An observatory with an 8.2 m telescope needs an instrument that photographs very faint objects, takes spectra of many at once and measures polarisation, from 400 to 900 nm. Observing time in its first season is already promised. It hangs at the Cassegrain focus, where the telescope tips it from upright to 10° above the horizon and a rotator turns it. All optical changes are made from the control room. One person loads the slit masks each afternoon, as a set. Anyone beside it must be able to stop all motion.

The telescope's steel face has sixteen tapped M20 holes on a 1,860 mm circle: four groups 90° apart, with holes 10° and 19° either side of each group's middle. Two opposite 20 mm bushes lie on that circle, 30° from a group's middle. The f/12.2 focus is 160 mm behind the face, with a field 175 mm across. Coolant, dry air and fibre are available. The observatory supplies two detector chips, each 2,048 × 4,096 pixels of 15 µm, to run at −100 °C.

The maker is a general instrument works: foundry, welding, sheet work, machining on tables up to 1,500 mm wide, gear cutting, moulding and printing, with suppliers of optics, composites, drives and electronics.

| Need | Target |
|---|---|
| Quantity | 1 a year |
| Mass | 2,400 kg at most |
| Depth behind face | 2,500 mm at most |
| Swept radius | 1,350 mm at most |
| On board | 10 masks, 21 filters, 7 grisms |
| Any optical change | 30 s at most |
| Mask trim about the beam | ±2° |
| Shortest even exposure | 0.5 s |
| Point image | 80% of light within 2 pixels |
| Image drift over a turn | 2 pixels at most |
| Loaded mask set | 20 kg at most |
| Supply | 48 V, 800 W |
| Air | −10 to +20 °C working, −20 °C stored |

The designer's answer:

**What tipping and turning ask for**

I allow 2,100 kg. At 10° above the horizon the sideways load is 2,100 × 9.81 × cos 10° = 20 kN, and the rotator sends it to every side in turn. Even with the centre of mass as far back as 1.3 m, the moment is 26 kN m, or 26 / (8 × 0.93) = 3.5 kN on the worst M20 bolt. Strength is easy. Stiffness, play and shrinkage decide the design.

**Fitting the field on the chips**

A collimator of 1,098 mm focal length turns the f/12.2 beam into a 90 mm pupil. A 330 mm camera then shrinks the 175 mm field to 175 × 330 / 1,098 = 53 mm, which fits the 61 mm square made by two chips side by side. Good images from 400 to 900 nm take fourteen lenses. Their barrels are brass, which shrinks only a little more than calcium fluoride. Each lens is edged small enough to keep play at −20 °C; the 208 mm lens of N-SK5 needs 0.08 mm on the radius. Retainers stop on brass shoulders and press the glass through O-rings.

**Twelve fixed struts**

The optics must hang about a metre behind the flange. A closed shell would hide the collimator and block the cable runs. Six driven legs would add joints and play, though nothing here needs the whole instrument to move, since focus can be set at the detector. I use twelve fixed struts, about 1,078 mm long, between six nodes above and six below.

Each leans so that 0.31 of its force acts sideways. The worst carries about 20 / (6 × 0.31) = 11 kN, which is 5 MPa in an 80 × 60 mm tube. Steel tube would be strong enough, but would shorten by 0.38 mm over 30 K and shift the focus. Carbon fibre hardly changes length. Its steel ends are bonded over a glass scrim and cross-pinned.

**A steel drum under an aluminium flange**

The drum carries the four optics wheels and both lens cells. With the same walls in aluminium it would bend three times as far, and I have allowed for steel's mass, so drum and lids are welded from S235. They are stress-relieved before the seats are faced and bored.

The flange and middle ring are aluminium. Over 30 K the ring shrinks 773 × 0.0000119 × 30 = 0.28 mm more than the drum at the radius of its keys, so four keys in radial slots keep the two centred. At the telescope, one round pin and one diamond pin place the flange without binding: it shrinks 0.66 mm more than the steel between the bushes, and the diamond pin has about 0.87 mm to move.

Our tables take 1,500 mm. The 2,006 mm flange and the middle ring are therefore lapped, dowelled halves, and the drum's central plate has flats 1,460 mm apart, with bolted segments to make it round again.

**Twenty-eight optics in four wheels**

A straight slide with eight places at 176 mm pitch would sweep 2.6 m. Four 740 mm wheels do the job inside the drum, each with seven optics and one clear opening. Three share the lower side, so their hubs stand 120° apart, 247 mm from the beam. A wheel then passes the post of a neighbour that stands taller with 2.8 mm to spare.

The grism wheel is worst balanced, by its empty place: 2.5 kg × 9.81 × 0.247 m = 6 N m. A 4 N m gearmotor drives through 42 and 294 teeth and gives about 26 N m after friction. Gear backlash would let the optics wander, so a sprung ball drops into a hardened seat at each station. It holds about 56 N × tan 30° × 0.347 m = 11 N m. Crossed-roller rings take load from every side in one bearing.

**Ten masks beside the beam**

A carousel of ten 230 mm frames would reach about 1,060 mm from the beam. A stack at 12 mm pitch is only 128 mm high. An elevator picks the level, and a finger draws the mask 325 mm into the beam. Two sprung balls press it against a guide and two stops, and the finger then stands clear in its hook. The table under the mask turns ±2.5°, with a spring that keeps its gear on one flank.

**Slides and shutter**

Six linear axes share one kit: 60 mm stepper with brake, 12 mm ball screw and 15 mm rails. With 4 mm lead, 0.45 N m gives about 600 N at 20 mm/s. The Wollaston prism and the two wave plates ride on two of these slides. Self-locking worms turn the plates.

The shutter is a balanced disc with two 90° blades. At a steady 300°/s every point sees light for 90 / 300 = 0.3 s. Reaching that speed before a blade's edge enters the beam takes about 0.5 N m, and the motor gives 1 N m.

**A cold detector that must not rattle**

The chips sit in a vacuum vessel on a stage that moves ±10 mm sideways and ±3 mm in focus. As the rotator turns, the weight changes sides, so the two sideways screws have 2 mm lead, preloaded nuts and close bearings. They give 1,500 N; the lift needs about 780 N.

A Stirling cooler's shaking would reach the chips through a solid link. A copper foil 24 × 0.3 mm bends freely and still passes about 6 W over 96 K. But the cooler is also screwed to the lid that carries the chips' posts, so a softer mount must be worked out. Dry air keeps frost off the window.

**Making one**

Moulds and patterns make no sense for one instrument. Flat pieces are laser-cut, plasma-cut or routed, and most round ones turned from tube or bar. Brackets and carriages are milled. Bearings, screws, motors, optics and vacuum gear are bought.

**Cables, coolant and stopping**

Seven drive boxes and the computer rack hang round and under the mask housing, with foam lining inside their covers. At 2 l/min, 800 W warms the coolant by about 6 K. The 17 A is shared by two 20 A inlets. Cables run down the struts, with free loops to moving parts. The stop button drops the drives' contactor. Brakes or worms then hold every axis that could fall.

**Building it and reaching inside**

The four optics wheels and two of the slides go onto the open central plate before the lids close. The last filter wheel's motor sits on a lid, so it is slid out of mesh while that lid goes on. Lens cells, ring, truss, flange with its mask unit, and detector stage follow. The mask stack comes out through a floor hatch after four hatch screws and two thumb screws.

**Against the brief**

- Quantity: one a year isn't shown. Nothing needs tooling, but shop hours and lens delivery must be planned against the promised season.
- Mass: not shown; 2,100 kg is my allowance, and the parts must be summed against 2,400 kg before release.
- Depth: met, 2,157 mm to the bottom plate and about 2,260 mm at a fibre loop.
- Swept radius: met, 1,220 mm at the stop button.
- On board: met, 10 masks, 21 filters and 7 grisms.
- Optical change: met, about 20 s before ramps for the farthest mask or wave plate.
- Mask trim: met, ±2.5°.
- Exposure: met, 0.3 s.
- Point image: missed in the far corners of spectra, at about 2.5 pixels; elsewhere to be tested, and I expect about 1.5 pixels in images. Will the observatory take 2.5 pixels there, where a 0.4 arcsec slit is 3.9 pixels wide anyway? If not, the camera's lenses must be computed afresh before release, perhaps with one more.
- Drift: likely missed, and to be tested. At 5 MPa and about 170 GPa the struts let the drum sag 5 / 170,000 × 1,078 / 0.31 = 0.1 mm, which moves the image 0.1 × 330 / 1,098 = 0.03 mm, or 2 pixels, to either side. Play in the stage may take 0.7 pixel, and other bending of the structure adds to it. Stiffer struts, or a correction by the stage, must be found before release.
- Detector at −100 °C: to be tested; radiation, posts and leads must stay within the cooler's 5 W.
- Mask set: met, about 15 kg.
- Supply: 48 V met; the 800 W total is to be tested. The drive boxes' converters can give 7 × 24 × 8 = 1,344 W, so the control must limit how many axes move at once.
- Temperature: lens clearances are met, and those of the guide pins down to −10 °C; grease and drives are to be tested cold. At −20 °C the flange shrinks 0.89 mm more than the steel, so the diamond pin needs more relief if the instrument is stored on the telescope.

Some weak spots remain. Spectra soften to about 2.5 pixels in the far corners. The upper filter wheel's 125 mm openings clip a beam that is about 128 mm wide at the field's edge; the holders' 5 mm lips must be cut back to 2.5 mm. The lid motor's cover is open round its cable and needs a light seal. Elevator and changer could collide, so the control must interlock them. There is one stop button, on one side, so "anyone beside it" is missed for a person on the far side. Before release a second one must go on the opposite side, and both must also halt the telescope and its rotator, which the drives' contactor doesn't reach. None of these changes is in the model yet: it still has the present camera lenses, filter holders, struts, cooler mount and diamond pin, the unsealed motor cover and the single stop button.

design.py (build123d, millimetres) builds the pieces and their assembly, and ends with product, the parts list, where each made piece names the folder of its shop programs. Part 1 of 6:

FILE: design.py
import math
from collections import defaultdict, namedtuple
from contextlib import contextmanager

from build123d import *


# Sizes that end in _AT are depths behind the telescope face.
# The telescope tips it to 10 degrees above the horizon and turns it about its axis: weight acts toward -z and to any side.
# Screws, set screws and lens retainers are secured with locking compound; the screws inside the dewar go in clean and dry
# The drum and both lids are stress-relieved after welding, before they are drilled and faced
# Cut edges are broken 0.2 to 0.5 before coating: by the chamfer mill on the large plates, by hand on folded sheet, thin rings and welded ribs
TOP = 2157  # from the telescope face to the underside of the dewar stage
T_COVER, T_SHEET, T_PANEL, T_WALL, T_RIB, T_PLATE, T_RING, T_DECK, T_THICK = 1.9, 3.04, 6.35, 7.94, 9.53, 12.7, 15.88, 19.05, 25.4  # stock
DOWEL_PLAY, DOWEL_FLOAT = 0.03, 6  # round a dowel, and along the slot for the second of a pair
CLEAR = {2.5: 2.9, 3: 3.4, 4: 4.5, 5: 5.5, 6: 6.6, 8: 9, 10: 11, 12: 13.5, 16: 17.5, 20: 22}
HEAD = {2.5: 4.5, 3: 5.5, 4: 7, 5: 8.5, 6: 10, 8: 13, 10: 16, 12: 18, 16: 24, 20: 30}
PITCH = {2.5: 0.45, 3: 0.5, 4: 0.7, 5: 0.8, 6: 1.0, 8: 1.25, 10: 1.5, 12: 1.75, 16: 2.0, 20: 2.5}
WASHERS = {8: (8.4, 16, 1.6), 16: (17, 30, 3), 20: (21, 37, 3)}  # ISO 7089: inside, outside, thickness
LOW = (Align.CENTER, Align.CENTER, Align.MIN)
CUT = Mode.SUBTRACT
CENTRE = [(0, 0)]
FLIP = Rot(180, 0, 0)


def polar(r, angle, at=(0, 0)):
    return (at[0] + r * math.cos(math.radians(angle)), at[1] + r * math.sin(math.radians(angle)))


def circle(r, count, start=0, at=(0, 0)):
    return [polar(r, start + 360 * k / count, at) for k in range(count)]


def grid(xs, ys):
    return [(x, y) for x in xs for y in ys]


def both(v):
    return (-v, v)


def seen(place, spots):
    """Spots of a placed piece, in the plane of the piece that carries it."""
    return [tuple((place * Pos(*s)).position)[:2] for s in spots]


def level(depth, turn=0, at=(0, 0), down=False):
    """A frame at that depth, with its z toward the telescope or away from it."""
    return Pos(*at, TOP - depth) * Rot(0, 0, turn) * (FLIP if down else Pos())


def rod(spots, d, z0, z1, plane=Plane.XY, mode=Mode.ADD):
    with Locations(*[plane.location * Pos(x, y, z0) for x, y in spots]):
        Cylinder(d / 2, z1 - z0, align=LOW, mode=mode)


def bore(spots, d, z0, z1, plane=Plane.XY):
    rod(spots, d, z0, z1, plane, CUT)


def sunk(spots, thread, t):
    """Clearance holes through a plate, counterbored from its top for cap screws."""
    bore(spots, CLEAR[thread], 0, t)
    bore(spots, HEAD[thread] + 1, t - thread - 0.5, t)


def brick(x0, x1, y0, y1, z0, z1, mode=Mode.ADD):
    with Locations(((x0 + x1) / 2, (y0 + y1) / 2, z0)):
        Box(x1 - x0, y1 - y0, z1 - z0, align=LOW, mode=mode)


def outline(points, plane=Plane.XY):
    """A closed sketch; a third number rounds that corner."""
    with BuildSketch(plane) as sketch:
        flat = [p[:2] for p in points]
        turn = sum(a[0] * b[1] - a[1] * b[0] for a, b in zip(flat, flat[1:] + flat[:1]))
        Polygon(*(flat if turn > 0 else flat[::-1]), align=None)
        for x, y, radius in (p for p in points if len(p) == 3):
            fillet(sketch.vertices().sort_by_distance((x, y, 0))[0], radius)
    return sketch.sketch


def oblong(x0, x1, y0, y1, radius, z=0):
    return outline([(x0, y0, radius), (x1, y0, radius), (x1, y1, radius), (x0, y1, radius)], Plane.XY.offset(z))


def locating_holes(spots, d, t, slotted=True, room=DOWEL_FLOAT):
    """For two dowels: a reamed hole, and a radial slot that takes up any error in their pitch."""
    bore(spots[:1], d + DOWEL_PLAY, 0, t)
    if slotted:
        with BuildSketch() as sketch:
            with Locations(Pos(*spots[1]) * Rot(0, 0, math.degrees(math.atan2(*spots[1][::-1])))):
                SlotOverall(d + room, d + DOWEL_PLAY)
        extrude(sketch.sketch, t, mode=CUT)


def section(points):
    """Half the section of a round piece, as (radius, z); a third number chamfers that corner."""
    corners = []
    for before, p, after in zip(points[-1:] + points[:-1], points, points[1:] + points[:1]):
        here = Vector(*p[:2])
        corners += [tuple(here + (Vector(*q[:2]) - here).normalized() * p[2])[:2] for q in (before, after)] if len(p) == 3 else [p]
    return outline(corners, Plane.XZ)


def round_piece(points):
    with BuildPart() as piece:
        revolve(section(points), Axis.Z)
    return piece.part


def tube(inner, outer, z0, z1, edge=0.3):
    return round_piece([(inner / 2, z0, edge), (outer / 2, z0, edge), (outer / 2, z1, edge), (inner / 2, z1, edge)])


def shell(outer_r, t, height, angle):
    with BuildPart() as piece:
        revolve(section([(outer_r - t, 0), (outer_r, 0), (outer_r, height), (outer_r - t, height)]), Axis.Z, angle)
    return piece.part


def flat_piece(shape, t, *holes):
    """A plate on z = 0 with through holes, each kind as (spots, diameter)."""
    with BuildPart() as piece:
        with BuildSketch():
            add(shape)
            if holes:
                add([Face(Wire.make_circle(d / 2, Plane((x, y, 0)))) for spots, d in holes for x, y in spots], mode=CUT)
        extrude(amount=t, dir=(0, 0, 1))
    return piece.part


def annulus(inner_r, outer_r, angle=360):
    with BuildSketch() as sketch:
        Circle(outer_r)
        if inner_r:
            Circle(inner_r, mode=CUT)
        if angle < 360:
            Polygon((0, 0), *[polar(2 * outer_r, angle * k / 2) for k in (-1, 0, 1)], align=None, mode=Mode.INTERSECT)
    return sketch.sketch


def teeth(module, count, backlash, z=0, blank=False, tip=0):
    """20 degree involute teeth, the first on +x; blank gives the disc that they are hobbed from."""
    pitch_r = module * count / 2
    if blank:
        return Pos(0, 0, z) * annulus(0, pitch_r + module)
    base_r = pitch_r * math.cos(math.radians(20))
    involute = lambda r: math.tan(a := math.acos(min(1, base_r / r))) - a
    half = lambda r: math.degrees((math.pi * module / 2 - backlash) / (2 * pitch_r) + involute(pitch_r) - involute(r))
    radii = [pitch_r + module * f for f in ((-1.25, 1 + tip) if count > 130 else (-1.25, -0.6, 0, 0.5, 1))]
    return outline([polar(r, 360 * k / count + side * half(r)) for k in range(count) for side in (-1, 1) for r in radii[::-side]], Plane.XY.offset(z))


def in_mesh(angle, distance, wheel_teeth, pinion_teeth):
    """Where a pinion stands, and how it is turned, to mesh with a wheel at the origin."""
    return Pos(*polar(distance, angle)) * Rot(0, 0, angle + 180 + (angle * wheel_teeth / 360 % 1 + 0.5) * 360 / pinion_teeth)


# ---------------------------------------------------------------- flange and mask housing
FLANGE_T, FLANGE_R, FLANGE_FLAT, FLANGE_CORNER, FLANGE_BORE = 48, 1003, 177, (890, 490), 1120
# Flange and middle ring are wider than the router's table: each is two finished halves that lap each other, screwed and dowelled
Lap = namedtuple("Lap", "length t thread screw_l screws dowel")
FLANGE_SEAM, FLANGE_LAP = 45, Lap(64, 20, 10, 25, grid((600, 760, 920), (16, 48)), (840, 32))
RING_SEAM, RING_LAP = 150, Lap(80, 28, 12, 35, grid((778, 842), (20, 60)), (810, 40))
LAP_GAP, FRAME_DOWEL_D, FRAME_DOWEL_L, FRAME_DOWEL_GRIP = 0.1, 10, 30, 14
# A round pin (DIN 6321) and a diamond pin enter 20 mm bushes in the telescope's face, and centre the instrument on the rotator
GUIDE_PIN, GUIDE_PIN_D, GUIDE_PIN_H, GUIDE_PIN_SHANK = polar(930, 60), 20, 22, 12
DIAMOND_PIN_D = 19.5  # it floats in its bush as the aluminium flange shrinks on the steel telescope
TELESCOPE_BOLTS = [spot for a in (*both(10), *both(19)) for spot in circle(930, 4, a)]  # Cassegrain face: 16 x M20, four behind each connector panel
TELESCOPE_GRIP, TELESCOPE_BOLT_L = 28, 65
PANEL_R, PANEL_W, PANEL_H = sum(FLANGE_CORNER) / math.sqrt(2), 533, 155
PANEL_PITCH = 57.5
PANEL_SCREWS = grid([PANEL_PITCH * (k + 0.5) for k in range(-4, 4)], (-29,))
PANEL_HOLES = grid([PANEL_PITCH * k for k in range(-4, 5) if k], (-26, -75, -122))
PANEL_PORTS = grid(both(PANEL_PITCH / 2), (-100,))
HOUSING_R, HOUSING_RING_R, HOUSING_BOLT_R, FLOOR_AT, FOCUS_AT = 620, 670, 648, 315, 160
FLOOR_BORE, FLOOR_SEAT_R, FLOOR_LAND = 200, 602, T_DECK - T_RING  # the floor is faced after welding, inside the land on which its wall stands
HOUSING_WALL_H = FLOOR_AT - FLOOR_LAND - FLANGE_T - T_PLATE
HOUSING_RIBS = [30 + 60 * k + a for k in range(6) for a in (-10, 0, 10)]
HOUSING_BOLTS = circle(HOUSING_BOLT_R, 24, 7.5)
HOUSING_DOWELS, DOWEL_DEPTH = circle(HOUSING_BOLT_R, 2), 12
FLOOR_EYES = [polar(470, 205), polar(470, 315)]
BOX_W, BOX_D, BOX_H, BOX_R, HANGER_L = 370, 240, 300, 765, 82
HANGERS = grid(both(70), both(110))
BOX_PLACES = [level(FLANGE_T + HANGER_L, 60 * k, polar(BOX_R, 60 * k), down=True) for k in range(6)]
LOW_BOXES = [level(FLOOR_AT + T_RING + HANGER_L, a, polar(r, a), down=True) for r, a in ((430, 124), (450, 54))]

# ---------------------------------------------------------------- truss
RING_AT, RING_T, RING_IN, RING_OUT, RING_FLAT = 1218, 65, 750, 872, 874
RING_SEAT_R, RING_STEP, RING_PAD_W = 808, 8, 200  # its underside is set back round the drum's seat, but for a pad under each node
CART_PIN_R, CART_PIN_D, CART_PIN_L, CART_PIN_STUD = 826, 24, 60, 16  # tapered pins under the pads guide the instrument onto its cart
NODE_L, NODE_W, NODE_BODY, NODE_FOOT, STRUT_OFFSET = 250, 104, 174, 14, 46
UPPER_NODE_R, UPPER_NODE_H, LOWER_NODE_R, LOWER_NODE_H, NODE_RIDGE = 805, 99, 822, 46, 12
NODE_BOLTS, NODE_HOLE = grid(both(33), both(107)), 39
UPPER_NODES = [level(FLANGE_T, 30 + 60 * k, polar(UPPER_NODE_R, 30 + 60 * k), down=True) for k in range(6)]
LOWER_NODES = [level(RING_AT, 60 * k, polar(LOWER_NODE_R, 60 * k)) for k in range(6)]
STRUT_D, STRUT_SLEEVE, STRUT_NOSE, STRUT_CONE, STRUT_END_L, STRUT_SEAT = 80, 88, 55, 100, 148, 102
STRUT_FOOT = (LOWER_NODES[0] * Pos(0, STRUT_OFFSET, LOWER_NODE_H)).position
STRUT_HEAD = (UPPER_NODES[0] * Pos(0, STRUT_OFFSET, UPPER_NODE_H)).position
STRUT_L = (STRUT_HEAD - STRUT_FOOT).length
LEAD_D, CABLE_D, HOSE_D = 3, 7, 12
BUNDLE_R, TIES = (STRUT_SLEEVE + CABLE_D) / 2, (0.4, 0.55, 0.7)  # cables run down beside a strut; the ties' places along it
BUNDLES = {(0, 1): 0.5, (120, -1): 0.5, (180, 1): 0, (300, -1): 0, (300, 1): -5}  # the struts that carry cables, and the middle lane on each
STRUT_BOND, STRUT_PIN_Z = 0.4, 128  # epoxy on a glass scrim, which parts carbon from steel; a cross pin backs the bond
UPPER_GRIP, LOWER_GRIP = 62, 22  # node metal under the washers of the strut screws
# A sleeve round each strut screw, set in its node with retaining compound, centres the strut. Each node has a dowel, driven in through flange or ring once the truss is lined up
SPIGOT_D, SPIGOT_RECESS, NODE_DOWEL = 20, 8, [(0, 107)]
PAD_W, PAD_H, PAD_SCREWS = 190, 42, grid(both(80), both(10))  # their eyes lift the bare ring and take guy lines; the whole instrument travels on its cart
# Four keys in radial slots keep the steel drum centred while the aluminium ring shrinks round it
KEY_R, KEY_ANGLES, KEY_W, KEY_H, KEY_SHANK, KEY_SLOT_L = 773, range(30, 360, 90), 20, 8, 12, 34

# ---------------------------------------------------------------- drum and lids
DECK_AT, DRUM_R, DRUM_FLANGE_R, DRUM_BOLT_R, RIM_R, RIM_BOLT_R, GUSSET_R = RING_AT + RING_T, 684, 724, 704, 795, 775, 738
UNDER_AT = DECK_AT + T_DECK
UPPER_LID_AT, LOWER_LID_AT = 1078 + T_PLATE, 1571 - T_PLATE  # their inner faces
# After welding the central plate is faced on both sides, inside and outside the lands on which walls and gussets stand; so are the drum's flanges and the lids' rims
DECK_BORE, DECK_SEAT_R, RIM_SEAT_R, DECK_LAND = 130, 666, 744, (T_THICK - T_DECK) / 2
# Two flats let the welded drum onto the router's table; segments bolted under the ring make the plate round again
DECK_FLAT, DECK_TURN, RIM_BOLTS = 730, 75, circle(RIM_BOLT_R, 24, 7.5)
UPPER_WALL_H, LOWER_WALL_H = DECK_AT - UPPER_LID_AT - T_RIB - T_RING, LOWER_LID_AT - UNDER_AT - T_RIB - T_RING
DRUM_BOLTS = circle(DRUM_BOLT_R, 24, 7.5)
DRUM_DOWELS, DRUM_DOWEL_D = circle(DRUM_BOLT_R, 2, 15), 12  # they guide a lid over its last 33 mm, back onto the optical axis
RIM_EYE_R, RIM_EYE_ANGLES = 722, range(7, 360, 90)
BAND_H, CAP_FOOT, CAP_WIDTHS = 40, (668, 48), (140, 64)
COLLIMATOR_FRONT, COLLIMATOR_AT, STAGE_AT = 379, 668, 1818
COLLIMATOR_PILOT, CAMERA_PILOT, PILOT_PLAY = 184, 178, 0.06  # crowns and camera mount are faced and bored after welding, true to the lid's rim and dowel holes
UPPER_TUBE_R, UPPER_CROWN_R, UPPER_TUBE_TOP = 103, 148, UPPER_LID_AT - COLLIMATOR_AT - T_RING
LOWER_TUBE_R, LOWER_CROWN_R, LOWER_TUBE_TOP = 213, 257, STAGE_AT - LOWER_LID_AT - T_RING
UPPER_LID, LOWER_LID = level(UPPER_LID_AT), level(LOWER_LID_AT, down=True)
HATCHES, HATCH_D = circle(455, 3, 30), 290
HATCH_SCREWS = circle(HATCH_D / 2 + 10, 4, 45)
COLLIMATOR_BOLTS, CAMERA_BOLTS, STAGE_BOLTS = circle(110, 6, 30), circle(98, 4, 45), circle(235, 8, 22.5)
HEAD_SCREWS = circle(110, 4, 45)  # they make one cell of the collimator's head and tube; their heads lie in holes of the crown
CAMERA_AT, CAMERA_SEAT_R = 1695, 120
STAGE_DOWELS = circle(235, 2)
LID_EYES, LID_EYE_R, BOSS_D, BOSS_H = (60, 120, 240, 300), 565, 32, 25  # on the caps of those ribs
LID_WAYS = {a: polar(635, a) for a in (10, 17, 105, 195, 285, 345)}  # cable bushes by azimuth
SENSOR_SPOTS = [polar(520, 100), polar(520, 80)]
TUBE_WAY = (120, 45)  # angle and height of the cable hole in each half of the camera tube


def opposite(spots):
    return [(-x, -y) for x, y in spots]


def halve(t, lap):
    """Keeps the half y > 0 of a frame, with a tongue at one end and a rebate for the other half's tongue at the other. The screws go in from z = 0."""
    brick(-TOP, TOP, -TOP, LAP_GAP - lap.length, 0, t, CUT)
    brick(-TOP, TOP, -lap.length, LAP_GAP / 2, lap.t, t, CUT)
    brick(0, TOP, -lap.length, lap.length, 0, lap.t, CUT)
    bore(opposite(lap.screws), CLEAR[lap.thread], 0, lap.t)
    bore(opposite(lap.screws), HEAD[lap.thread] + 1, 0, lap.thread + 0.5)
    bore(opposite([lap.dowel]), FRAME_DOWEL_D + DOWEL_PLAY, 0, lap.t)
    bore(lap.screws, lap.thread, lap.t, t - 4)
    bore([lap.dowel], FRAME_DOWEL_D - 0.02, lap.t, lap.t + FRAME_DOWEL_GRIP + 4)


def make_flange_half():
    corners = [polar(math.hypot(x, y), math.degrees(math.atan2(y, x)) + 90 * k) for k in range(4) for x, y in ((FLANGE_R, -FLANGE_FLAT), (FLANGE_R, FLANGE_FLAT), FLANGE_CORNER, FLANGE_CORNER[::-1])]
    own = level(0, FLANGE_SEAM, down=True).inverse() * level(0)
    with BuildPart() as piece:
        extrude(outline(seen(own, corners)), FLANGE_T)
        bore(CENTRE, FLANGE_BORE, 0, FLANGE_T)
        with BuildSketch():
            with PolarLocations(925, 4, FLANGE_SEAM):
                SlotOverall(160, 52, rotation=90)
        extrude(amount=FLANGE_T, mode=CUT)
        bore(TELESCOPE_BOLTS, CLEAR[20], 0, FLANGE_T)
        bore(TELESCOPE_BOLTS, 56, TELESCOPE_GRIP, FLANGE_T)
        for spots, d in ((seen(own, HOUSING_BOLTS), 10), ([s for n in UPPER_NODES for s in seen(own * n, NODE_BOLTS)], 16), ([s for b in BOX_PLACES for s in seen(own * b, HANGERS)], 8)):
            bore(spots, d, FLANGE_T - NODE_HOLE, FLANGE_T)
        bore(seen(own, HOUSING_DOWELS), 7.98, FLANGE_T - DOWEL_DEPTH - 3, FLANGE_T)
        bore([s for n in UPPER_NODES for s in seen(own * n, NODE_DOWEL)], FRAME_DOWEL_D + DOWEL_PLAY, 0, FLANGE_T)
        bore([GUIDE_PIN], GUIDE_PIN_SHANK - 0.02, 0, GUIDE_PIN_SHANK + 5)
        for k in range(4):
            flat = Plane.YZ.rotated((0, 0, FLANGE_SEAM + 90 * k))  # for a pad and its eye, which lift the bare flange
            bore([(0, FLANGE_T / 2)], 16, FLANGE_R - 36, FLANGE_R, flat)
            bore([(y, FLANGE_T / 2 + z) for y, z in PAD_SCREWS], 6, FLANGE_R - 16, FLANGE_R, flat)
            bore([(x, -y) for x, y in PANEL_SCREWS], 8, PANEL_R - 24, PANEL_R + 1, Plane.YZ.rotated((0, 0, 90 * k)))
        halve(FLANGE_T, FLANGE_LAP)
    return piece.part


def guide_pin(diamond):
    """z = 0 lies on the flange. The diamond pin is relieved toward the round one."""
    r, shank = (DIAMOND_PIN_D if diamond else GUIDE_PIN_D) / 2 - 0.01, GUIDE_PIN_SHANK / 2
    with BuildPart() as piece:
        revolve(section([(0, -GUIDE_PIN_SHANK), (shank, -GUIDE_PIN_SHANK, 1), (shank, 0), (r, 0), (r, GUIDE_PIN_H - 6), (r - 1.6, GUIDE_PIN_H), (0, GUIDE_PIN_H)]), Axis.Z)
        for side in (-1, 1) * diamond:
            extrude(outline([(side * x, y) for x, y in ((2, -r - 0.5), (r, -r - 0.5), (r, r + 0.5), (2, r + 0.5), (r - 1.5, 0))]), GUIDE_PIN_H, mode=CUT)
    return piece.part


def make_connector_panel():
    return flat_piece(oblong(-PANEL_W / 2, PANEL_W / 2, -PANEL_H, 0, 3), T_PANEL, (PANEL_SCREWS, CLEAR[8]), (PANEL_HOLES, 10), (PANEL_PORTS, 16.5))


def make_housing_ring(t=T_PLATE, slotted=True):
    with BuildPart() as piece:
        add(flat_piece(annulus(HOUSING_R - T_WALL, HOUSING_RING_R), t, (HOUSING_BOLTS, CLEAR[10])))
        locating_holes(HOUSING_DOWELS, 8, t, slotted)
    return piece.part


def make_housing_wall():
    return shell(HOUSING_R, T_WALL, HOUSING_WALL_H, 180)


def make_housing_rib():
    return flat_piece(outline([(0, 0), (14, 0), (HOUSING_RING_R - HOUSING_R - 4, HOUSING_WALL_H), (0, HOUSING_WALL_H)]), T_WALL)


def facets(node, height):
    """The two faces of a node on which struts stand, each with its z along the strut."""
    way = (node.inverse() * Pos(STRUT_HEAD)).position - (node.inverse() * Pos(STRUT_FOOT)).position
    way = way if way.Z > 0 else -way
    return [Plane((0, side * STRUT_OFFSET, height), z_dir=(way.X, side * way.Y, way.Z)) for side in (1, -1)]


UPPER_FACETS, LOWER_FACETS = facets(UPPER_NODES[0], UPPER_NODE_H), facets(LOWER_NODES[0], LOWER_NODE_H)


def node(height, faces, grip):
    with BuildPart() as piece:
        brick(-NODE_W / 2, NODE_W / 2, -NODE_BODY / 2, NODE_BODY / 2, 0, height + NODE_RIDGE)
        for face in faces:
            split(bisect_by=face, keep=Keep.BOTTOM)
        brick(-NODE_W / 2, NODE_W / 2, -NODE_L / 2, NODE_L / 2, 0, NODE_FOOT)
        bore(NODE_BOLTS, CLEAR[16], 0, NODE_FOOT)
        bore(NODE_DOWEL, FRAME_DOWEL_D - 0.02, 0, NODE_FOOT)
        for face in faces:
            bore(CENTRE, SPIGOT_D, -grip, 0, face)
            bore(CENTRE, WASHERS[16][1] + 1, -2 * height, -grip, face)
    return piece.part


def make_upper_node(faces=UPPER_FACETS):
    return node(UPPER_NODE_H, faces, UPPER_GRIP)


def make_lower_node(faces=LOWER_FACETS):
    return node(LOWER_NODE_H, faces, LOWER_GRIP)


def strut_sleeve(grip):
    """z = 0 is the joint between node and strut."""
    inner, outer, end = 8.25, (SPIGOT_D - DOWEL_PLAY) / 2, SPIGOT_RECESS - 0.5
    return round_piece([(inner, -grip), (outer, -grip), (outer, end, 0.8), (inner, end)])


def make_upper_sleeve():
    return strut_sleeve(UPPER_GRIP)


def make_lower_sleeve():
    return strut_sleeve(LOWER_GRIP)


def make_strut_end():
    socket = STRUT_D / 2 + STRUT_BOND
    with BuildPart() as piece:
        revolve(section([(8, SPIGOT_RECESS), (SPIGOT_D / 2, SPIGOT_RECESS), (SPIGOT_D / 2, 0, 0.5), (STRUT_NOSE / 2, 0), (STRUT_SLEEVE / 2, STRUT_CONE), (STRUT_SLEEVE / 2, STRUT_END_L, 1), (socket, STRUT_END_L, 0.5), (socket, STRUT_SEAT), (20, STRUT_SEAT), (20, 40), (8, 40)]), Axis.Z)
        bore([(0, STRUT_PIN_Z)], 9.98, -STRUT_SLEEVE, STRUT_SLEEVE, Plane.YZ)
    return piece.part


def make_strut_tube():
    with BuildPart() as piece:
        add(tube(STRUT_D - 20, STRUT_D, STRUT_SEAT, STRUT_L - STRUT_SEAT, 0.5))
        bore([(0, STRUT_PIN_Z), (0, STRUT_L - STRUT_PIN_Z)], 10.1, -STRUT_D, STRUT_D, Plane.YZ)
    return piece.part


def make_ring_segment():
    """Half of the middle ring, with the nodes' side at z = 0."""
    own = level(RING_AT, RING_SEAM, down=True).inverse()
    nodes = [own * n for n in LOWER_NODES]
    with BuildPart() as piece:
        with BuildSketch() as plan:
            add(annulus(RING_IN, RING_OUT))
            with PolarLocations(RING_FLAT - 25, 6, 30):
                Rectangle(50, NODE_L)
            fillet([v for v in plan.vertices() if abs(math.hypot(v.X, v.Y) - RING_OUT) < 0.01 and abs(v.Y) > 1], 9)
        extrude(amount=RING_T)
        with BuildSketch(Plane.XY.offset(RING_T)) as relief:
            add(annulus(RING_SEAT_R, RING_OUT + 50))
            with PolarLocations(RING_FLAT, 6, 30):
                Rectangle(RING_PAD_W, RING_PAD_W, mode=CUT)
            fillet([v for v in relief.vertices() if abs(math.hypot(v.X, v.Y) - RING_SEAT_R) < 0.01 and abs(v.Y) > 1], 9)
        extrude(amount=-RING_STEP, mode=CUT)
        bore(circle(CART_PIN_R, 6, 30), 12, RING_T - CART_PIN_STUD - 9, RING_T)
        bore([s for n in nodes for s in seen(n, NODE_BOLTS)], 16, 0, NODE_HOLE)
        bore([s for n in nodes for s in seen(n, NODE_DOWEL)], FRAME_DOWEL_D + DOWEL_PLAY, 0, RING_T)
        bore(RIM_BOLTS, 12, RING_T - 32, RING_T)
        for k in range(3):
            flat = Plane.YZ.rotated((0, 0, 30 + 60 * k))
            bore([(0, RING_T / 2)], 16, RING_FLAT - 36, RING_FLAT, flat)
            bore([(y, RING_T / 2 + z) for y, z in PAD_SCREWS], 6, RING_FLAT - 16, RING_FLAT, flat)
        with BuildSketch(Plane.XY.offset(RING_T)):
            with Locations(*[Rot(0, 0, RING_SEAM - a) * Pos(KEY_R, 0) for a in KEY_ANGLES]):
                RectangleRounded(KEY_SLOT_L, KEY_W + 0.05, 8.5)
        extrude(amount=-KEY_H - 1, mode=CUT)
        halve(RING_T, RING_LAP)
    return piece.part


def make_cart_pin():
    with BuildPart() as piece:
        revolve(section([(0, -CART_PIN_STUD), (6, -CART_PIN_STUD, 1), (6, 0), (CART_PIN_D / 2, 0), (CART_PIN_D / 2, 20), (3, CART_PIN_L), (0, CART_PIN_L)]), Axis.Z)
        hexagon(27, 0, 8)
    return piece.part


def make_slot_key():
    with BuildPart() as piece:
        revolve(section([(0, -16), (KEY_SHANK / 2, -16, 1), (KEY_SHANK / 2, 0), (KEY_W / 2 + 2, 0), (KEY_W / 2 + 2, KEY_H, 1), (0, KEY_H)]), Axis.Z)
        for side in (-1, 1):
            extrude(outline([(side * y, z) for y, z in ((KEY_W / 2, 0), (KEY_W, 0), (KEY_W, KEY_H), (KEY_W / 2 - 1, KEY_H), (KEY_W / 2, KEY_H - 1))], Plane.YZ), KEY_W, both=True, mode=CUT)
    return piece.part


def make_lifting_pad():
    return flat_piece(oblong(-PAD_W / 2, PAD_W / 2, -PAD_H / 2, PAD_H / 2, 3), T_PANEL, (PAD_SCREWS, CLEAR[6]), (CENTRE, CLEAR[16]))


def make_deck_rim():
    """The segment beyond a flat of the central plate."""
    with BuildSketch() as plan:
        Circle(RIM_R)
        add(oblong(-306, 306, DECK_FLAT + 0.3, 2 * RIM_R, 0.5), mode=Mode.INTERSECT)
    return flat_piece(plan.sketch, T_DECK, ([s for s in RIM_BOLTS if s[1] > DECK_FLAT], CLEAR[12]))


def make_upper_wall():
    return shell(DRUM_R, T_WALL, UPPER_WALL_H - DECK_LAND, 180)


def make_lower_wall():
    return shell(DRUM_R, T_WALL, LOWER_WALL_H - DECK_LAND, 180)


def gusset(height):
    return flat_piece(outline([(0, 0), (GUSSET_R - DRUM_R, 0), (DRUM_FLANGE_R - DRUM_R - 1, height), (0, height)]), T_RIB)


def make_upper_gusset():
    return gusset(UPPER_WALL_H - DECK_LAND)


def make_lower_gusset():
    return gusset(LOWER_WALL_H - DECK_LAND)


def make_drum_flange(t=T_RING):
    return flat_piece(annulus(DRUM_R - T_WALL, DRUM_FLANGE_R), t, (DRUM_BOLTS, 12), (DRUM_DOWELS, DRUM_DOWEL_D - 0.02))


def make_lid_rim(t=T_RIB, slotted=True):
    """z = 0 lies on the lid's plate."""
    with BuildPart() as piece:
        with BuildSketch():
            add(annulus(DRUM_R - T_WALL, DRUM_FLANGE_R))
            with PolarLocations(DRUM_FLANGE_R, 12):
                RectangleRounded(36, 56, 5, mode=CUT)  # slots to lever the lid off
        extrude(amount=t)
        bore(DRUM_BOLTS, CLEAR[12], 0, t)
        locating_holes(seen(FLIP, DRUM_DOWELS), DRUM_DOWEL_D, t, slotted)
    return piece.part


def make_lid_band():
    return shell(DRUM_R, T_WALL, BAND_H, 180)


def lid_plate(beam, *holes):
    screws = [(x + u, y + v) for x, y in HATCHES for u, v in HATCH_SCREWS]
    return flat_piece(annulus(beam / 2, DRUM_FLANGE_R), T_PLATE, (DRUM_BOLTS, CLEAR[12]), (DRUM_DOWELS, DRUM_DOWEL_D + 3), (HATCHES, HATCH_D), (screws, 5), *holes)


def make_upper_lid_plate():
    return lid_plate(180, (SENSOR_SPOTS, 4), (list(LID_WAYS.values()), 24))


def make_hatch_cover():
    return flat_piece(annulus(0, HATCH_D / 2 + 20), T_COVER, (HATCH_SCREWS, CLEAR[5]))


def make_upper_lid_tube():
    return shell(UPPER_TUBE_R, T_WALL, UPPER_TUBE_TOP - T_PLATE, 180)


def make_lower_lid_tube():
    with BuildPart() as piece:
        add(shell(LOWER_TUBE_R, T_WALL, LOWER_TUBE_TOP - T_PLATE, 180))
        bore([(0, TUBE_WAY[1])], 24, 0, LOWER_TUBE_R + 1, Plane.YZ.rotated((0, 0, TUBE_WAY[0])))
    return piece.part


def make_upper_crown(faced=True):
    return flat_piece(annulus(COLLIMATOR_PILOT / 2 - (0 if faced else 2), UPPER_CROWN_R), T_RING if faced else T_DECK, (COLLIMATOR_BOLTS, 8), (HEAD_SCREWS, HEAD[6] + 2))


def make_lower_crown(faced=True):
    return flat_piece(annulus(LOWER_TUBE_R - T_WALL, LOWER_CROWN_R), T_RING if faced else T_DECK, (STAGE_BOLTS, 10), (STAGE_DOWELS, 7.98))


def slope(crown_r, top):
    """The upper end of a lid rib's slanted edge, and the way down it."""
    start = Vector(crown_r + 2, top)
    return start, Vector(*CAP_FOOT) - start


def lid_rib(tube_r, crown_r, top, window):
    start, way = slope(crown_r, top)
    end = DRUM_R - T_WALL - 0.2
    with BuildPart() as piece:
        extrude(outline([(tube_r, T_PLATE), (end, T_PLATE), (end, top + way.Y * (end - start.X) / way.X), (start.X, top), (tube_r, top)]), T_WALL)
        extrude(outline(window), T_WALL, mode=CUT)
    return piece.part


def make_upper_lid_rib():
    return lid_rib(UPPER_TUBE_R, UPPER_CROWN_R, UPPER_TUBE_TOP, [(154, 58, 30), (565, 58, 30), (154, 340, 30)])


def make_lower_lid_rib():
    return lid_rib(LOWER_TUBE_R, LOWER_CROWN_R, LOWER_TUBE_TOP, [(254, 52, 20), (570, 52, 20), (254, 200, 20)])


def rib_cap(crown_r, top):
    length, (wide, narrow) = slope(crown_r, top)[1].length, CAP_WIDTHS
    return flat_piece(outline([(0, -wide / 2, 3), (length, -narrow / 2, 3), (length, narrow / 2, 3), (0, wide / 2, 3)]), T_WALL)


def make_upper_rib_cap():
    return rib_cap(UPPER_CROWN_R, UPPER_TUBE_TOP)


def make_lower_rib_cap():
    return rib_cap(LOWER_CROWN_R, LOWER_TUBE_TOP)


def cap_angle(crown_r, top):
    way = slope(crown_r, top)[1]
    return math.degrees(math.atan2(-way.Y, way.X))


def eye_boss(angle):
    """It stands upright on a rib's cap, which falls toward +x."""
    with BuildPart() as piece:
        rod(CENTRE, BOSS_D, -BOSS_D, BOSS_H)
        split(bisect_by=Plane.XY.rotated((0, angle, 0)), keep=Keep.TOP)
        bore(CENTRE, 12, -BOSS_D, BOSS_H)
    return piece.part


def make_upper_eye_boss():
    return eye_boss(cap_angle(UPPER_CROWN_R, UPPER_TUBE_TOP))


def make_lower_eye_boss():
    return eye_boss(cap_angle(LOWER_CROWN_R, LOWER_TUBE_TOP))


# ---------------------------------------------------------------- turrets and shutter
HUB_R, WHEEL_T, WHEEL_LIP, MODULE, BACKLASH = 247, T_THICK, 6, 2.5, 0.15
WHEEL_TEETH, PINION_TEETH, ENCODER_TEETH, STAGE_TEETH = 294, 42, 21, 140  # tooth counts
TURRETS = {"aux": (180, 146), "grism": (180, 49), "filter 1": (60, 120), "filter 2": (300, 172)}  # azimuth of the hub, height of the wheel over the plate
HUBS = {n: level(DECK_AT if n == "aux" else UNDER_AT, a, polar(HUB_R, a), down=n != "aux") for n, (a, _) in TURRETS.items()}
MOTOR_ANGLE, ENCODER_ANGLE, READER = 70, 38, Rot(0, 0, 12) * Pos(340, 0)
GRISM_READER = Pos(372, 0)  # the grism wheel runs close over the plate, so its reader looks sideways, square at the wall of a housing
READERS = {n: GRISM_READER if n == "grism" else READER for n in TURRETS}
MOTOR_SPOT, ENCODER_SPOT = polar(MODULE * (WHEEL_TEETH + PINION_TEETH) / 2, MOTOR_ANGLE), polar(MODULE * (WHEEL_TEETH + ENCODER_TEETH) / 2, ENCODER_ANGLE)
HUB_RING, STAGE_RING, ROLLER_H = (80, 165), (215, 295), 22  # crossed-roller rings: bore and outside
ROLLER_DROP = ROLLER_H + WHEEL_LIP - WHEEL_T
POCKET_D, POCKETS, HOLDER_FLANGE, HOLDER_SCREWS, FILTER_D, FILTER_T, FILTER_TILT = 150, 8, 176, circle(82, 2), 135, 10, 5
POCKET_PLACES = [Rot(0, 0, 180 + 360 * k / POCKETS) * Pos(HUB_R, 0) for k in range(POCKETS)]
HOLDER_DOWELS = [polar(82, 90), polar(82, 255)]  # a holder fits one way round; a filter's takes the first, a grism's both
HOLDER_FLOAT = 2  # along the slot for a grism's second dowel, so that a warm housing goes into a cold wheel
# At each station a sprung ball drops into a hardened 120 degree seat under the wheel, and the pinion is parked in the middle of its backlash.
DETENT_R, DETENT_ANGLE, DETENT_SCREWS = 347, -180 / POCKETS, circle(20, 3, 60)
DETENT_SPOT, BUTTON_SPOTS = polar(DETENT_R, DETENT_ANGLE), circle(DETENT_R, POCKETS, DETENT_ANGLE)
DETENT_BALL, DETENT_STROKE, DETENT_L, DETENT_GAP = 10, 3.5, 24, 3.8  # the last: from the plunger's face to the wheel
BUTTON_H, BUTTON_MOUTH, BUTTON_SHANK = 3, 8, 12
BUTTON_DEPTH = BUTTON_MOUTH / 2 / math.tan(math.radians(60))
DETENT_OUT = DETENT_GAP - BUTTON_H + BUTTON_DEPTH + DETENT_BALL / 2 * (1 - 1 / math.sin(math.radians(60)))  # how far the seated ball stands out
STAND_GAP, STAND_TOP, STAND_FOOT = 16, 8, 10
STAND_SCREWS, GEARMOTOR_SCREWS, ENCODER_STAND_SCREWS, ENCODER_SCREWS = circle(61, 4), circle(35, 4, 45), circle(44, 3), circle(24, 3)
GEARMOTOR_SHAFT, ENCODER_SHAFT, DRIVE_HUB_H, ENCODER_HUB_H = 14, 10, 14, 12
ENCODER_PILOT = (36, 10)  # 58 mm clamping flange
GEARMOTOR_L, ENCODER_L = 160, 45
READER_SCREWS, READER_WAY = grid((0,), both(18)), (34, 0)
TOP_WINDOW, SIDE_WINDOW = (-8, 8, -10, 10, 21, 22), (-16, -15, -10, 10, 7, 19)  # of a reader
LID_STAND_H = LOWER_LID_AT - UNDER_AT - TURRETS["filter 2"][1] - WHEEL_T - STAND_GAP
LID_MOTOR = level(LOWER_LID_AT, 0, seen(HUBS["filter 2"], [MOTOR_SPOT])[0])
# This stand is screwed from outside, through its cover: it is slid out of mesh while the lid goes on, and then in to set the backlash.
COVER_SCREWS, COVER_SLIDE = circle(61, 4, 45), 6
DIAPHRAGM_SCREWS = circle(74, 3, 30)
SHUTTER_SPOT, SHUTTER_R, SHUTTER_AT, SHUTTER_MOTOR, SHUTTER_HUB_H = (-140, 0), 215, 1537, 85, 19
SHUTTER_SCREWS, DISC_SCREWS = circle(49, 4, 45), circle(17, 3, 60)
SHUTTER_FLAG = polar(190, 105, SHUTTER_SPOT)


def roller_screws(ring, outer):
    return circle(ring[1] / 2 - 8.5, 4, 45) if outer and ring == STAGE_RING else circle(ring[1] / 2 - 8.5 if outer else ring[0] / 2 + 8.5, 6)


def post_screws(ring):
    return circle(ring[0] / 2 + 28, 4, 20)


def post_dowels(ring):
    return circle(ring[0] / 2 + 28, 2, 42)


def post(ring, wheel_h):
    r, seat = ring[0] / 2, wheel_h - ROLLER_DROP
    with BuildPart() as piece:
        revolve(section([(r - 7.5, 0), (r + 40, 0, 0.5), (r + 40, 15, 0.5), (r + 15, 15), (r + 15, seat, 0.5), (r - 0.01, seat), (r - 0.01, seat + 8, 0.5), (r - 7.5, seat + 8)]), Axis.Z)
        bore(post_screws(ring), CLEAR[8], 0, 15)
        bore(post_dowels(ring), 8.03, 0, 15)
        bore(roller_screws(ring, False), 5, seat - 20, seat)
    return piece.part


def make_aux_post():
    return post(HUB_RING, TURRETS["aux"][1])


def make_grism_post():
    return post(HUB_RING, TURRETS["grism"][1])


def make_filter_1_post():
    return post(HUB_RING, TURRETS["filter 1"][1])


def make_filter_2_post():
    return post(HUB_RING, TURRETS["filter 2"][1])


def roller_inner(ring):
    with BuildPart() as piece:
        revolve(section([(ring[0] / 2, 0, 1), (sum(ring) / 4 - 0.05, 0), (sum(ring) / 4 - 0.05, ROLLER_H), (ring[0] / 2, ROLLER_H, 1)]), Axis.Z)
        sunk(roller_screws(ring, False), 5, ROLLER_H)
    return piece.part


def roller_outer(ring):
    with BuildPart() as piece:
        revolve(section([(sum(ring) / 4, 0), (ring[1] / 2, 0, 1), (ring[1] / 2, ROLLER_H, 1), (sum(ring) / 4, ROLLER_H)]), Axis.Z)
        bore(roller_screws(ring, True), 5, 0, ROLLER_H)
    return piece.part


def wheel(count, ring, blank, *holes):
    with BuildPart() as piece:
        rod(CENTRE, MODULE * (count + 2), 0, WHEEL_T)
        bore(CENTRE, ring[1] + (0.16 if ring == STAGE_RING else 0.04), 0, WHEEL_T - WHEEL_LIP)
        for spots, d in ((CENTRE, sum(ring) / 2 + 7.5), (roller_screws(ring, True), CLEAR[5]), *holes):
            bore(spots, d, 0, WHEEL_T)
        if not blank:
            extrude(teeth(MODULE, count, BACKLASH, -1, tip=-0.01), WHEEL_T + 2, mode=Mode.INTERSECT, clean=False)
    return piece.part


def make_turret_wheel(blank=False):
    at_pockets = lambda spots: [s for p in POCKET_PLACES for s in seen(p, spots)]
    return wheel(WHEEL_TEETH, HUB_RING, blank, (at_pockets(CENTRE), POCKET_D), (at_pockets(HOLDER_SCREWS), 4), (at_pockets(HOLDER_DOWELS), 3.98), (BUTTON_SPOTS, BUTTON_SHANK - 0.02))


def detent_post(turret):
    """The plunger is screwed in by a key through its bore."""
    height = TURRETS[turret][1] - DETENT_GAP - 1
    with BuildPart() as piece:
        revolve(section([(7, 0), (28, 0, 0.5), (28, STAND_FOOT, 0.5), (13, STAND_FOOT), (13, height, 0.5), (8, height), (8, height - 32), (7, height - 32)]), Axis.Z)
        bore(DETENT_SCREWS, CLEAR[6], 0, STAND_FOOT)
    return piece.part


def make_aux_detent_post():
    return detent_post("aux")


def make_grism_detent_post():
    return detent_post("grism")


def make_filter_1_detent_post():
    return detent_post("filter 1")


def make_filter_2_detent_post():
    return detent_post("filter 2")


def make_ball_button():
    """z = 0 lies on the wheel's underside; its cone lifts the ball, and its hollow seats it."""
    r = BUTTON_SHANK / 2
    return round_piece([(0, BUTTON_DEPTH - BUTTON_H), (BUTTON_MOUTH / 2, -BUTTON_H), (BUTTON_MOUTH / 2 + 0.5, -BUTTON_H), (10, -0.3), (10, 0), (r, 0), (r, 8, 0.6), (0, 8)])


def plunger(d, length, ball, stroke):
    """The body of a spring plunger, with its face at z = 0."""
    r = ball / 2 + 0.03
    lip = math.sqrt(r**2 - (r - stroke)**2)
    with BuildPart() as piece:
        revolve(section([(0, -length), (d / 2, -length, 0.6), (d / 2, 0, 0.6), (lip, 0), (r, -(r - lip) * lip / (r - stroke)), (r, -ball), (0, -ball)]), Axis.Z)
        hexagon(d / 2, -length, 0.4 * d - length, CUT)
    return piece.part


def ball(d):
    """z = 0 is its tip."""
    with BuildPart() as piece:
        with Locations((0, 0, -d / 2)):
            Sphere(d / 2)
    return piece.part


# Every glass lies on a shoulder that its weight presses it against; the lower turrets hang with their z downward.
BOND = 0.5  # silicone round a glass, which takes up the metal's shrinkage
AUX_SEAT, FILTER_SEAT = Plane((0, 0, -15)), Plane((0, 0, -5)).rotated((0, 180 + FILTER_TILT, 0))


def holder(seat):
    with BuildPart() as piece:
        revolve(section([(FILTER_D / 2 - 5, -25), (POCKET_D / 2 - 0.08, -25, 0.5), (POCKET_D / 2 - 0.08, 0), (HOLDER_FLANGE / 2, 0), (HOLDER_FLANGE / 2, 4, 0.5), (FILTER_D / 2 - 5, 4)]), Axis.Z)
        if seat:
            bore(CENTRE, FILTER_D + 2 * BOND, 0, 40, seat)
        bore(HOLDER_SCREWS, CLEAR[4], 0, 4)
        bore(HOLDER_DOWELS[:1], 4 + DOWEL_PLAY, 0, 4)
    return piece.part


def make_filter_holder(seat=FILTER_SEAT):
    return holder(seat)


def make_aux_holder():
    return holder(AUX_SEAT)


GRISM_D, GRISM_SEAT, GRISM_H, GRISM_ANGLE = 110, 37, 100, 19.72  # seven alike
GLASS_FLAT, CLOCK_X = 3, both(12)  # two nylon-tipped screws on a ground flat set a grism's or prism's angle about the beam
GRISM_CLOCKS = grid(CLOCK_X, (20,))


def make_grism_housing(slotted=True):
    r, mouth, pilot = GRISM_D / 2, GRISM_SEAT - GRISM_H - 6, POCKET_D / 2 - 0.08
    with BuildPart() as piece:
        revolve(section([(r + BOND, mouth, 0.5), (r + 5, mouth, 0.5), (r + 5, -6), (pilot, -6, 0.5), (pilot, 0), (HOLDER_FLANGE / 2, 0), (HOLDER_FLANGE / 2, 4), (r + 5, 4),
                         (r + 5, GRISM_SEAT + 3, 0.5), (r - 3, GRISM_SEAT + 3), (r - 3, GRISM_SEAT), (r + BOND, GRISM_SEAT)]), Axis.Z)
        bore(HOLDER_SCREWS, CLEAR[4], 0, 4)
        locating_holes(HOLDER_DOWELS, 4, 4, slotted, HOLDER_FLOAT)
        bore(GRISM_CLOCKS, 4, 0, GRISM_D, Plane.XZ)
    return piece.part


def make_filter():
    return round_piece([(0, 0), (FILTER_D / 2, 0, 0.5), (FILTER_D / 2, FILTER_T, 0.5), (0, FILTER_T)])


def make_grism():
    with BuildPart() as piece:
        revolve(section([(0, 0), (GRISM_D / 2, 0, 0.5), (GRISM_D / 2, GRISM_H), (0, GRISM_H)]), Axis.Z)
        split(bisect_by=Plane((0, 0, GRISM_H - 25)).rotated((0, GRISM_ANGLE, 0)), keep=Keep.BOTTOM)
        brick(-GRISM_D, GRISM_D, GRISM_D / 2 - GLASS_FLAT, GRISM_D, 0, GRISM_H, CUT)
    return piece.part


def stand(height, room, pilot, foot_screws, top_screws, thread, foot_hole=CLEAR[6]):
    r, foot = room / 2, math.hypot(*foot_screws[0]) + 8
    with BuildPart() as piece:
        revolve(section([(r, 0, 0.5), (foot, 0, 0.5), (foot, STAND_FOOT, 0.5), (r + 6, STAND_FOOT), (r + 6, height, 1), (pilot / 2 + 0.05, height), (pilot / 2 + 0.05, height - STAND_TOP), (r, height - STAND_TOP)]), Axis.Z)
        bore(foot_screws, foot_hole, 0, STAND_FOOT)
        bore(top_screws, CLEAR[thread], height - STAND_TOP, height)
    return piece.part


def motor_stand(height, foot_screws=STAND_SCREWS, foot_hole=CLEAR[6]):
    return stand(height, 90, 40, foot_screws, GEARMOTOR_SCREWS, 5, foot_hole)


def encoder_stand(turret):
    return stand(TURRETS[turret][1] - STAND_GAP, 62, ENCODER_PILOT[0], ENCODER_STAND_SCREWS, ENCODER_SCREWS, 4)


def make_aux_motor_stand():
    return motor_stand(TURRETS["aux"][1] - STAND_GAP)


def make_grism_motor_stand():
    return motor_stand(TURRETS["grism"][1] - STAND_GAP)


def make_filter_1_motor_stand():
    return motor_stand(TURRETS["filter 1"][1] - STAND_GAP)


def make_filter_2_motor_stand():
    return motor_stand(LID_STAND_H, COVER_SCREWS, 6)


def make_aux_encoder_stand():
    return encoder_stand("aux")


def make_grism_encoder_stand():
    return encoder_stand("grism")


def make_filter_1_encoder_stand():
    return encoder_stand("filter 1")


def make_filter_2_encoder_stand():
    return encoder_stand("filter 2")


def make_motor_cover():
    with BuildPart() as piece:
        revolve(section([(45, 0), (73, 0), (73, 5, 0.5), (48, 5), (48, 140, 2), (14, 140), (14, 136), (45, 136)]), Axis.Z)
        bore(COVER_SCREWS, CLEAR[6], 0, 5)
    return piece.part


def pinion(module, count, shaft, hub, hub_h, width, set_screw, blank):
    with BuildPart() as piece:
        rod(CENTRE, hub, 0, hub_h)
        extrude(teeth(module, count, BACKLASH, hub_h, blank), width)
        bore(CENTRE, shaft, 0, hub_h + width)
        bore([(0, hub_h / 2)], set_screw, 0, hub / 2, Plane.YZ)
    return piece.part

def make_drive_pinion(blank=False):
    return pinion(MODULE, PINION_TEETH, GEARMOTOR_SHAFT, 34, DRIVE_HUB_H, WHEEL_T + 2, 5, blank)


def make_encoder_pinion(blank=False):
    return pinion(MODULE, ENCODER_TEETH, ENCODER_SHAFT, 28, ENCODER_HUB_H, 16, 5, blank)


def motor_case(side, length, pilot, shaft, screws, thread):
    """A square motor that hangs below its face at z = 0."""
    with BuildPart() as piece:
        extrude(oblong(-side / 2, side / 2, -side / 2, side / 2, side / 12, -length), length)
        rod(CENTRE, pilot, 0, 2)
        bore(CENTRE, shaft + 0.06, -20, 2)
        bore(screws, thread, -2.5 * thread, 0)
    return piece.part


def motor_shaft(d, length):
    with BuildPart() as piece:
        revolve(section([(0, -20), (d / 2 - 0.01, -20), (d / 2 - 0.01, length, 0.4), (0, length)]), Axis.Z)
        brick(d / 2 - (1 if d > 6 else 0.5), d, -d, d, 4, length, CUT)
    return piece.part


def make_gearmotor():
    with BuildPart() as piece:
        add(motor_case(60, GEARMOTOR_L - 10, 40, GEARMOTOR_SHAFT, GEARMOTOR_SCREWS, 5))
        rod(CENTRE, 24, -GEARMOTOR_L, 10 - GEARMOTOR_L)  # keyed socket
    return piece.part


def make_encoder():
    r, h = ENCODER_PILOT[0] / 2, ENCODER_PILOT[1]
    with BuildPart() as piece:
        revolve(section([(0, -ENCODER_L), (29, -ENCODER_L, 3), (29, 0, 1), (r, 0), (r, h, 0.5), (ENCODER_SHAFT / 2 + 0.03, h), (ENCODER_SHAFT / 2 + 0.03, -20), (0, -20)]), Axis.Z)
        bore(ENCODER_SCREWS, 4, -10, 0)
    return piece.part


def reader(window):
    with BuildPart() as piece:
        extrude(oblong(-16, 16, -24, 24, 3), 22)
        brick(*window, CUT)
        bore(READER_SCREWS, CLEAR[4], 0, 22)
    return piece.part


def make_barcode_reader():
    return reader(TOP_WINDOW)


def make_side_barcode_reader():
    return reader(SIDE_WINDOW)


def make_diaphragm():
    return flat_piece(annulus(51, 81), T_COVER, (DIAPHRAGM_SCREWS, CLEAR[4]))


def make_shutter_disc():
    with BuildPart() as piece:
        with BuildSketch():
            Circle(40)
            with Locations(Rot(0, 0, 90), Rot(0, 0, 270)):
                add(annulus(0, SHUTTER_R, 90))
        extrude(amount=T_COVER)
        bore(DISC_SCREWS, CLEAR[4], 0, T_COVER)
        bore(CENTRE, 15, 0, T_COVER)
    return piece.part


def make_shutter_hub():
    with BuildPart() as piece:
        revolve(section([(GEARMOTOR_SHAFT / 2, 0), (23, 0, 0.5), (23, SHUTTER_HUB_H, 0.5), (GEARMOTOR_SHAFT / 2, SHUTTER_HUB_H)]), Axis.Z)
        bore(DISC_SCREWS, 4, 0, SHUTTER_HUB_H)
        bore([(0, SHUTTER_HUB_H / 2)], 5, 0, 23, Plane.YZ)
    return piece.part


def make_camera_mount(faced=True):
    with BuildPart() as piece:
        extrude(annulus(CAMERA_PILOT / 2 - (0 if faced else 2), LOWER_TUBE_R - T_WALL - 0.05), T_RING)
        half = SHUTTER_MOTOR / 2 + 2
        extrude(oblong(SHUTTER_SPOT[0] - half, 0, -half, half, 6), T_RING, mode=CUT)
        bore(CAMERA_BOLTS, 8, 0, T_RING)
        if faced:
            bore(CENTRE, 2 * CAMERA_SEAT_R, T_PLATE, T_RING)
    return piece.part


def make_lower_lid_plate():
    away = Vector(tuple(LID_MOTOR.position - HUBS["filter 2"].position)[:2]).normalized()
    motor = seen(LOWER_LID.inverse() * LID_MOTOR * Pos(away * COVER_SLIDE / 2), CENTRE + COVER_SCREWS)
    shutter = [(SHUTTER_SPOT[0] + x, y) for x, y in SHUTTER_SCREWS]
    return lid_plate(170, (motor[:1], 90), (motor[1:], 8 + COVER_SLIDE), ([SHUTTER_SPOT], 61), (shutter, CLEAR[6]), ([SHUTTER_FLAG], 12))


# ---------------------------------------------------------------- linear axes: one kit of parts serves six
AXIS_H, BRACKET_L, BRACKET_W, BRACKET_H, CARRIAGE_H = 35, 70, 70, 66, 67
MOTOR_WALL, BEARING_WALL, BRACKET_FLOOR, END_L, NUT_L, BUMPER_L = 12, 17, 12, 20, 30, 14
BRACKET_SCREWS, END_SCREWS = grid((-49, -29), both(26)), grid((END_L / 2,), both(26))
STEPPER_SCREWS, RETAINER_SCREWS, NUT_SCREWS = grid(both(25), both(25)), grid(both(21), (0,)), circle(16, 4, 45)
SENSOR_SPOT, BUMPER_SPOT, CARRIAGE_SCREWS = (13, 58.5), (-13, 59), grid((0,), both(24))
# The dewar stage's weight changes flank as the rotator turns: its nuts are preloaded, and the fixed bearings have the small clearance C2
FIXED_BEARING, END_BEARING, SCREW_D, NUT_D, LEAD, FINE_LEAD = (10, 30, 14), (8, 22, 7), 12, 24, 4, 2
BEARING_PROUD = 0.2  # the retainer clamps the fixed bearing's ring, not the bracket
RAIL_W, RAIL_H, RAIL_PITCH, GUIDE_H, BLOCK_SCREWS, BLOCK_TAP = 15, 12.5, 60, 24, grid((0,), both(13)), 7  # SSR15 profile rail
OVERRUN = 5  # from the last station to the stop; the limit switch trips half way
# Newtons at speed, newtons at stall, mm a second. On 24 V the motor gives 0.6 N m up to 150 rpm, 0.45 at 300 and 0.2 at 750.
# The changer's driver is set to half current, to spare finger and stop. The stage lifts 780 N when the telescope is low.
RATINGS = {"Prism": (600, 850, 20), "Retarder": (600, 850, 20), "Elevator": (600, 850, 20), "Changer": (250, 400, 50), "Stage": (1500, 1700, 2.5)}
COUPLING_SCREWS, COUPLING_Z, STEPPER_L, SWITCH_L, SWITCH_OUT = (4.5, 19.5), -57, 120, 34, BUMPER_L - 1.5
ALONG_X = Plane.YZ.location


class Slide:
    """A linear axis in its own frame: it runs along x on the face z = 0."""

    def __init__(self, place, travel, nut, rails, blocks, rail_l, kind, height=CARRIAGE_H):
        self.place, self.travel, self.nut, self.kind, self.height, self.rail_l = place, travel, nut, kind, height, rail_l
        self.span = travel[1] - travel[0] + NUT_L + 2 * BUMPER_L
        self.bracket = Pos(nut[0] + travel[0] - NUT_L / 2 - BUMPER_L, nut[1])
        self.end = self.bracket * Pos(self.span, 0)
        self.rails = [Pos((sum(travel) + sum(blocks)) / 2, y) for y in rails]
        self.blocks = grid(blocks, rails)
        self.rail_screws = [(x - rail_l / 2, 0) for x in range(20, rail_l, RAIL_PITCH)]

    def base_holes(self, own):
        """Tapped holes that the axis needs in the piece whose frame is own."""
        here = own.inverse() * self.place
        return [(seen(here * self.bracket, BRACKET_SCREWS) + seen(here * self.end, END_SCREWS), 6), ([s for r in self.rails for s in seen(here * r, self.rail_screws)], 4)]

    def carriage_screws(self):
        return [([(x + u, y + v) for x, y in self.blocks for u, v in BLOCK_SCREWS], 4), ([(self.nut[0] + u, self.nut[1] + v) for u, v in CARRIAGE_SCREWS], 6)]

    def carriage(self):
        return self.place * Pos(0, 0, self.height)


PRISM_OUT, RETARDER_OUT = 160, 175
PLATE_PITCH, MASK_W, MASK_T, MASK_PITCH, MASKS, MASK_SLOT, MASK_TRAVEL = 215, 230, 4.76, 12, 10, 4, 325
FLOOR, DECK = level(FLOOR_AT), level(DECK_AT)
FOCUS_H, HOOK_X, STAGE_H = FLOOR_AT - FOCUS_AT, -129, 116
HOOK_PLAY, PARKING = OVERRUN / 2, 8  # the finger's play each way in a hook; the elevator's step beyond its last mask, which frees the finger
COLUMN_X, COLUMN_H = MASK_TRAVEL + MASK_W / 2 + 2 * T_PLATE + CARRIAGE_H, 280
MASK_GROOVE, MASK_H = MASK_T + 0.4, FOCUS_H - MASK_T
ELEVATOR_H = MASK_H - 0.02 + (MASK_GROOVE + MASK_PITCH) / 2
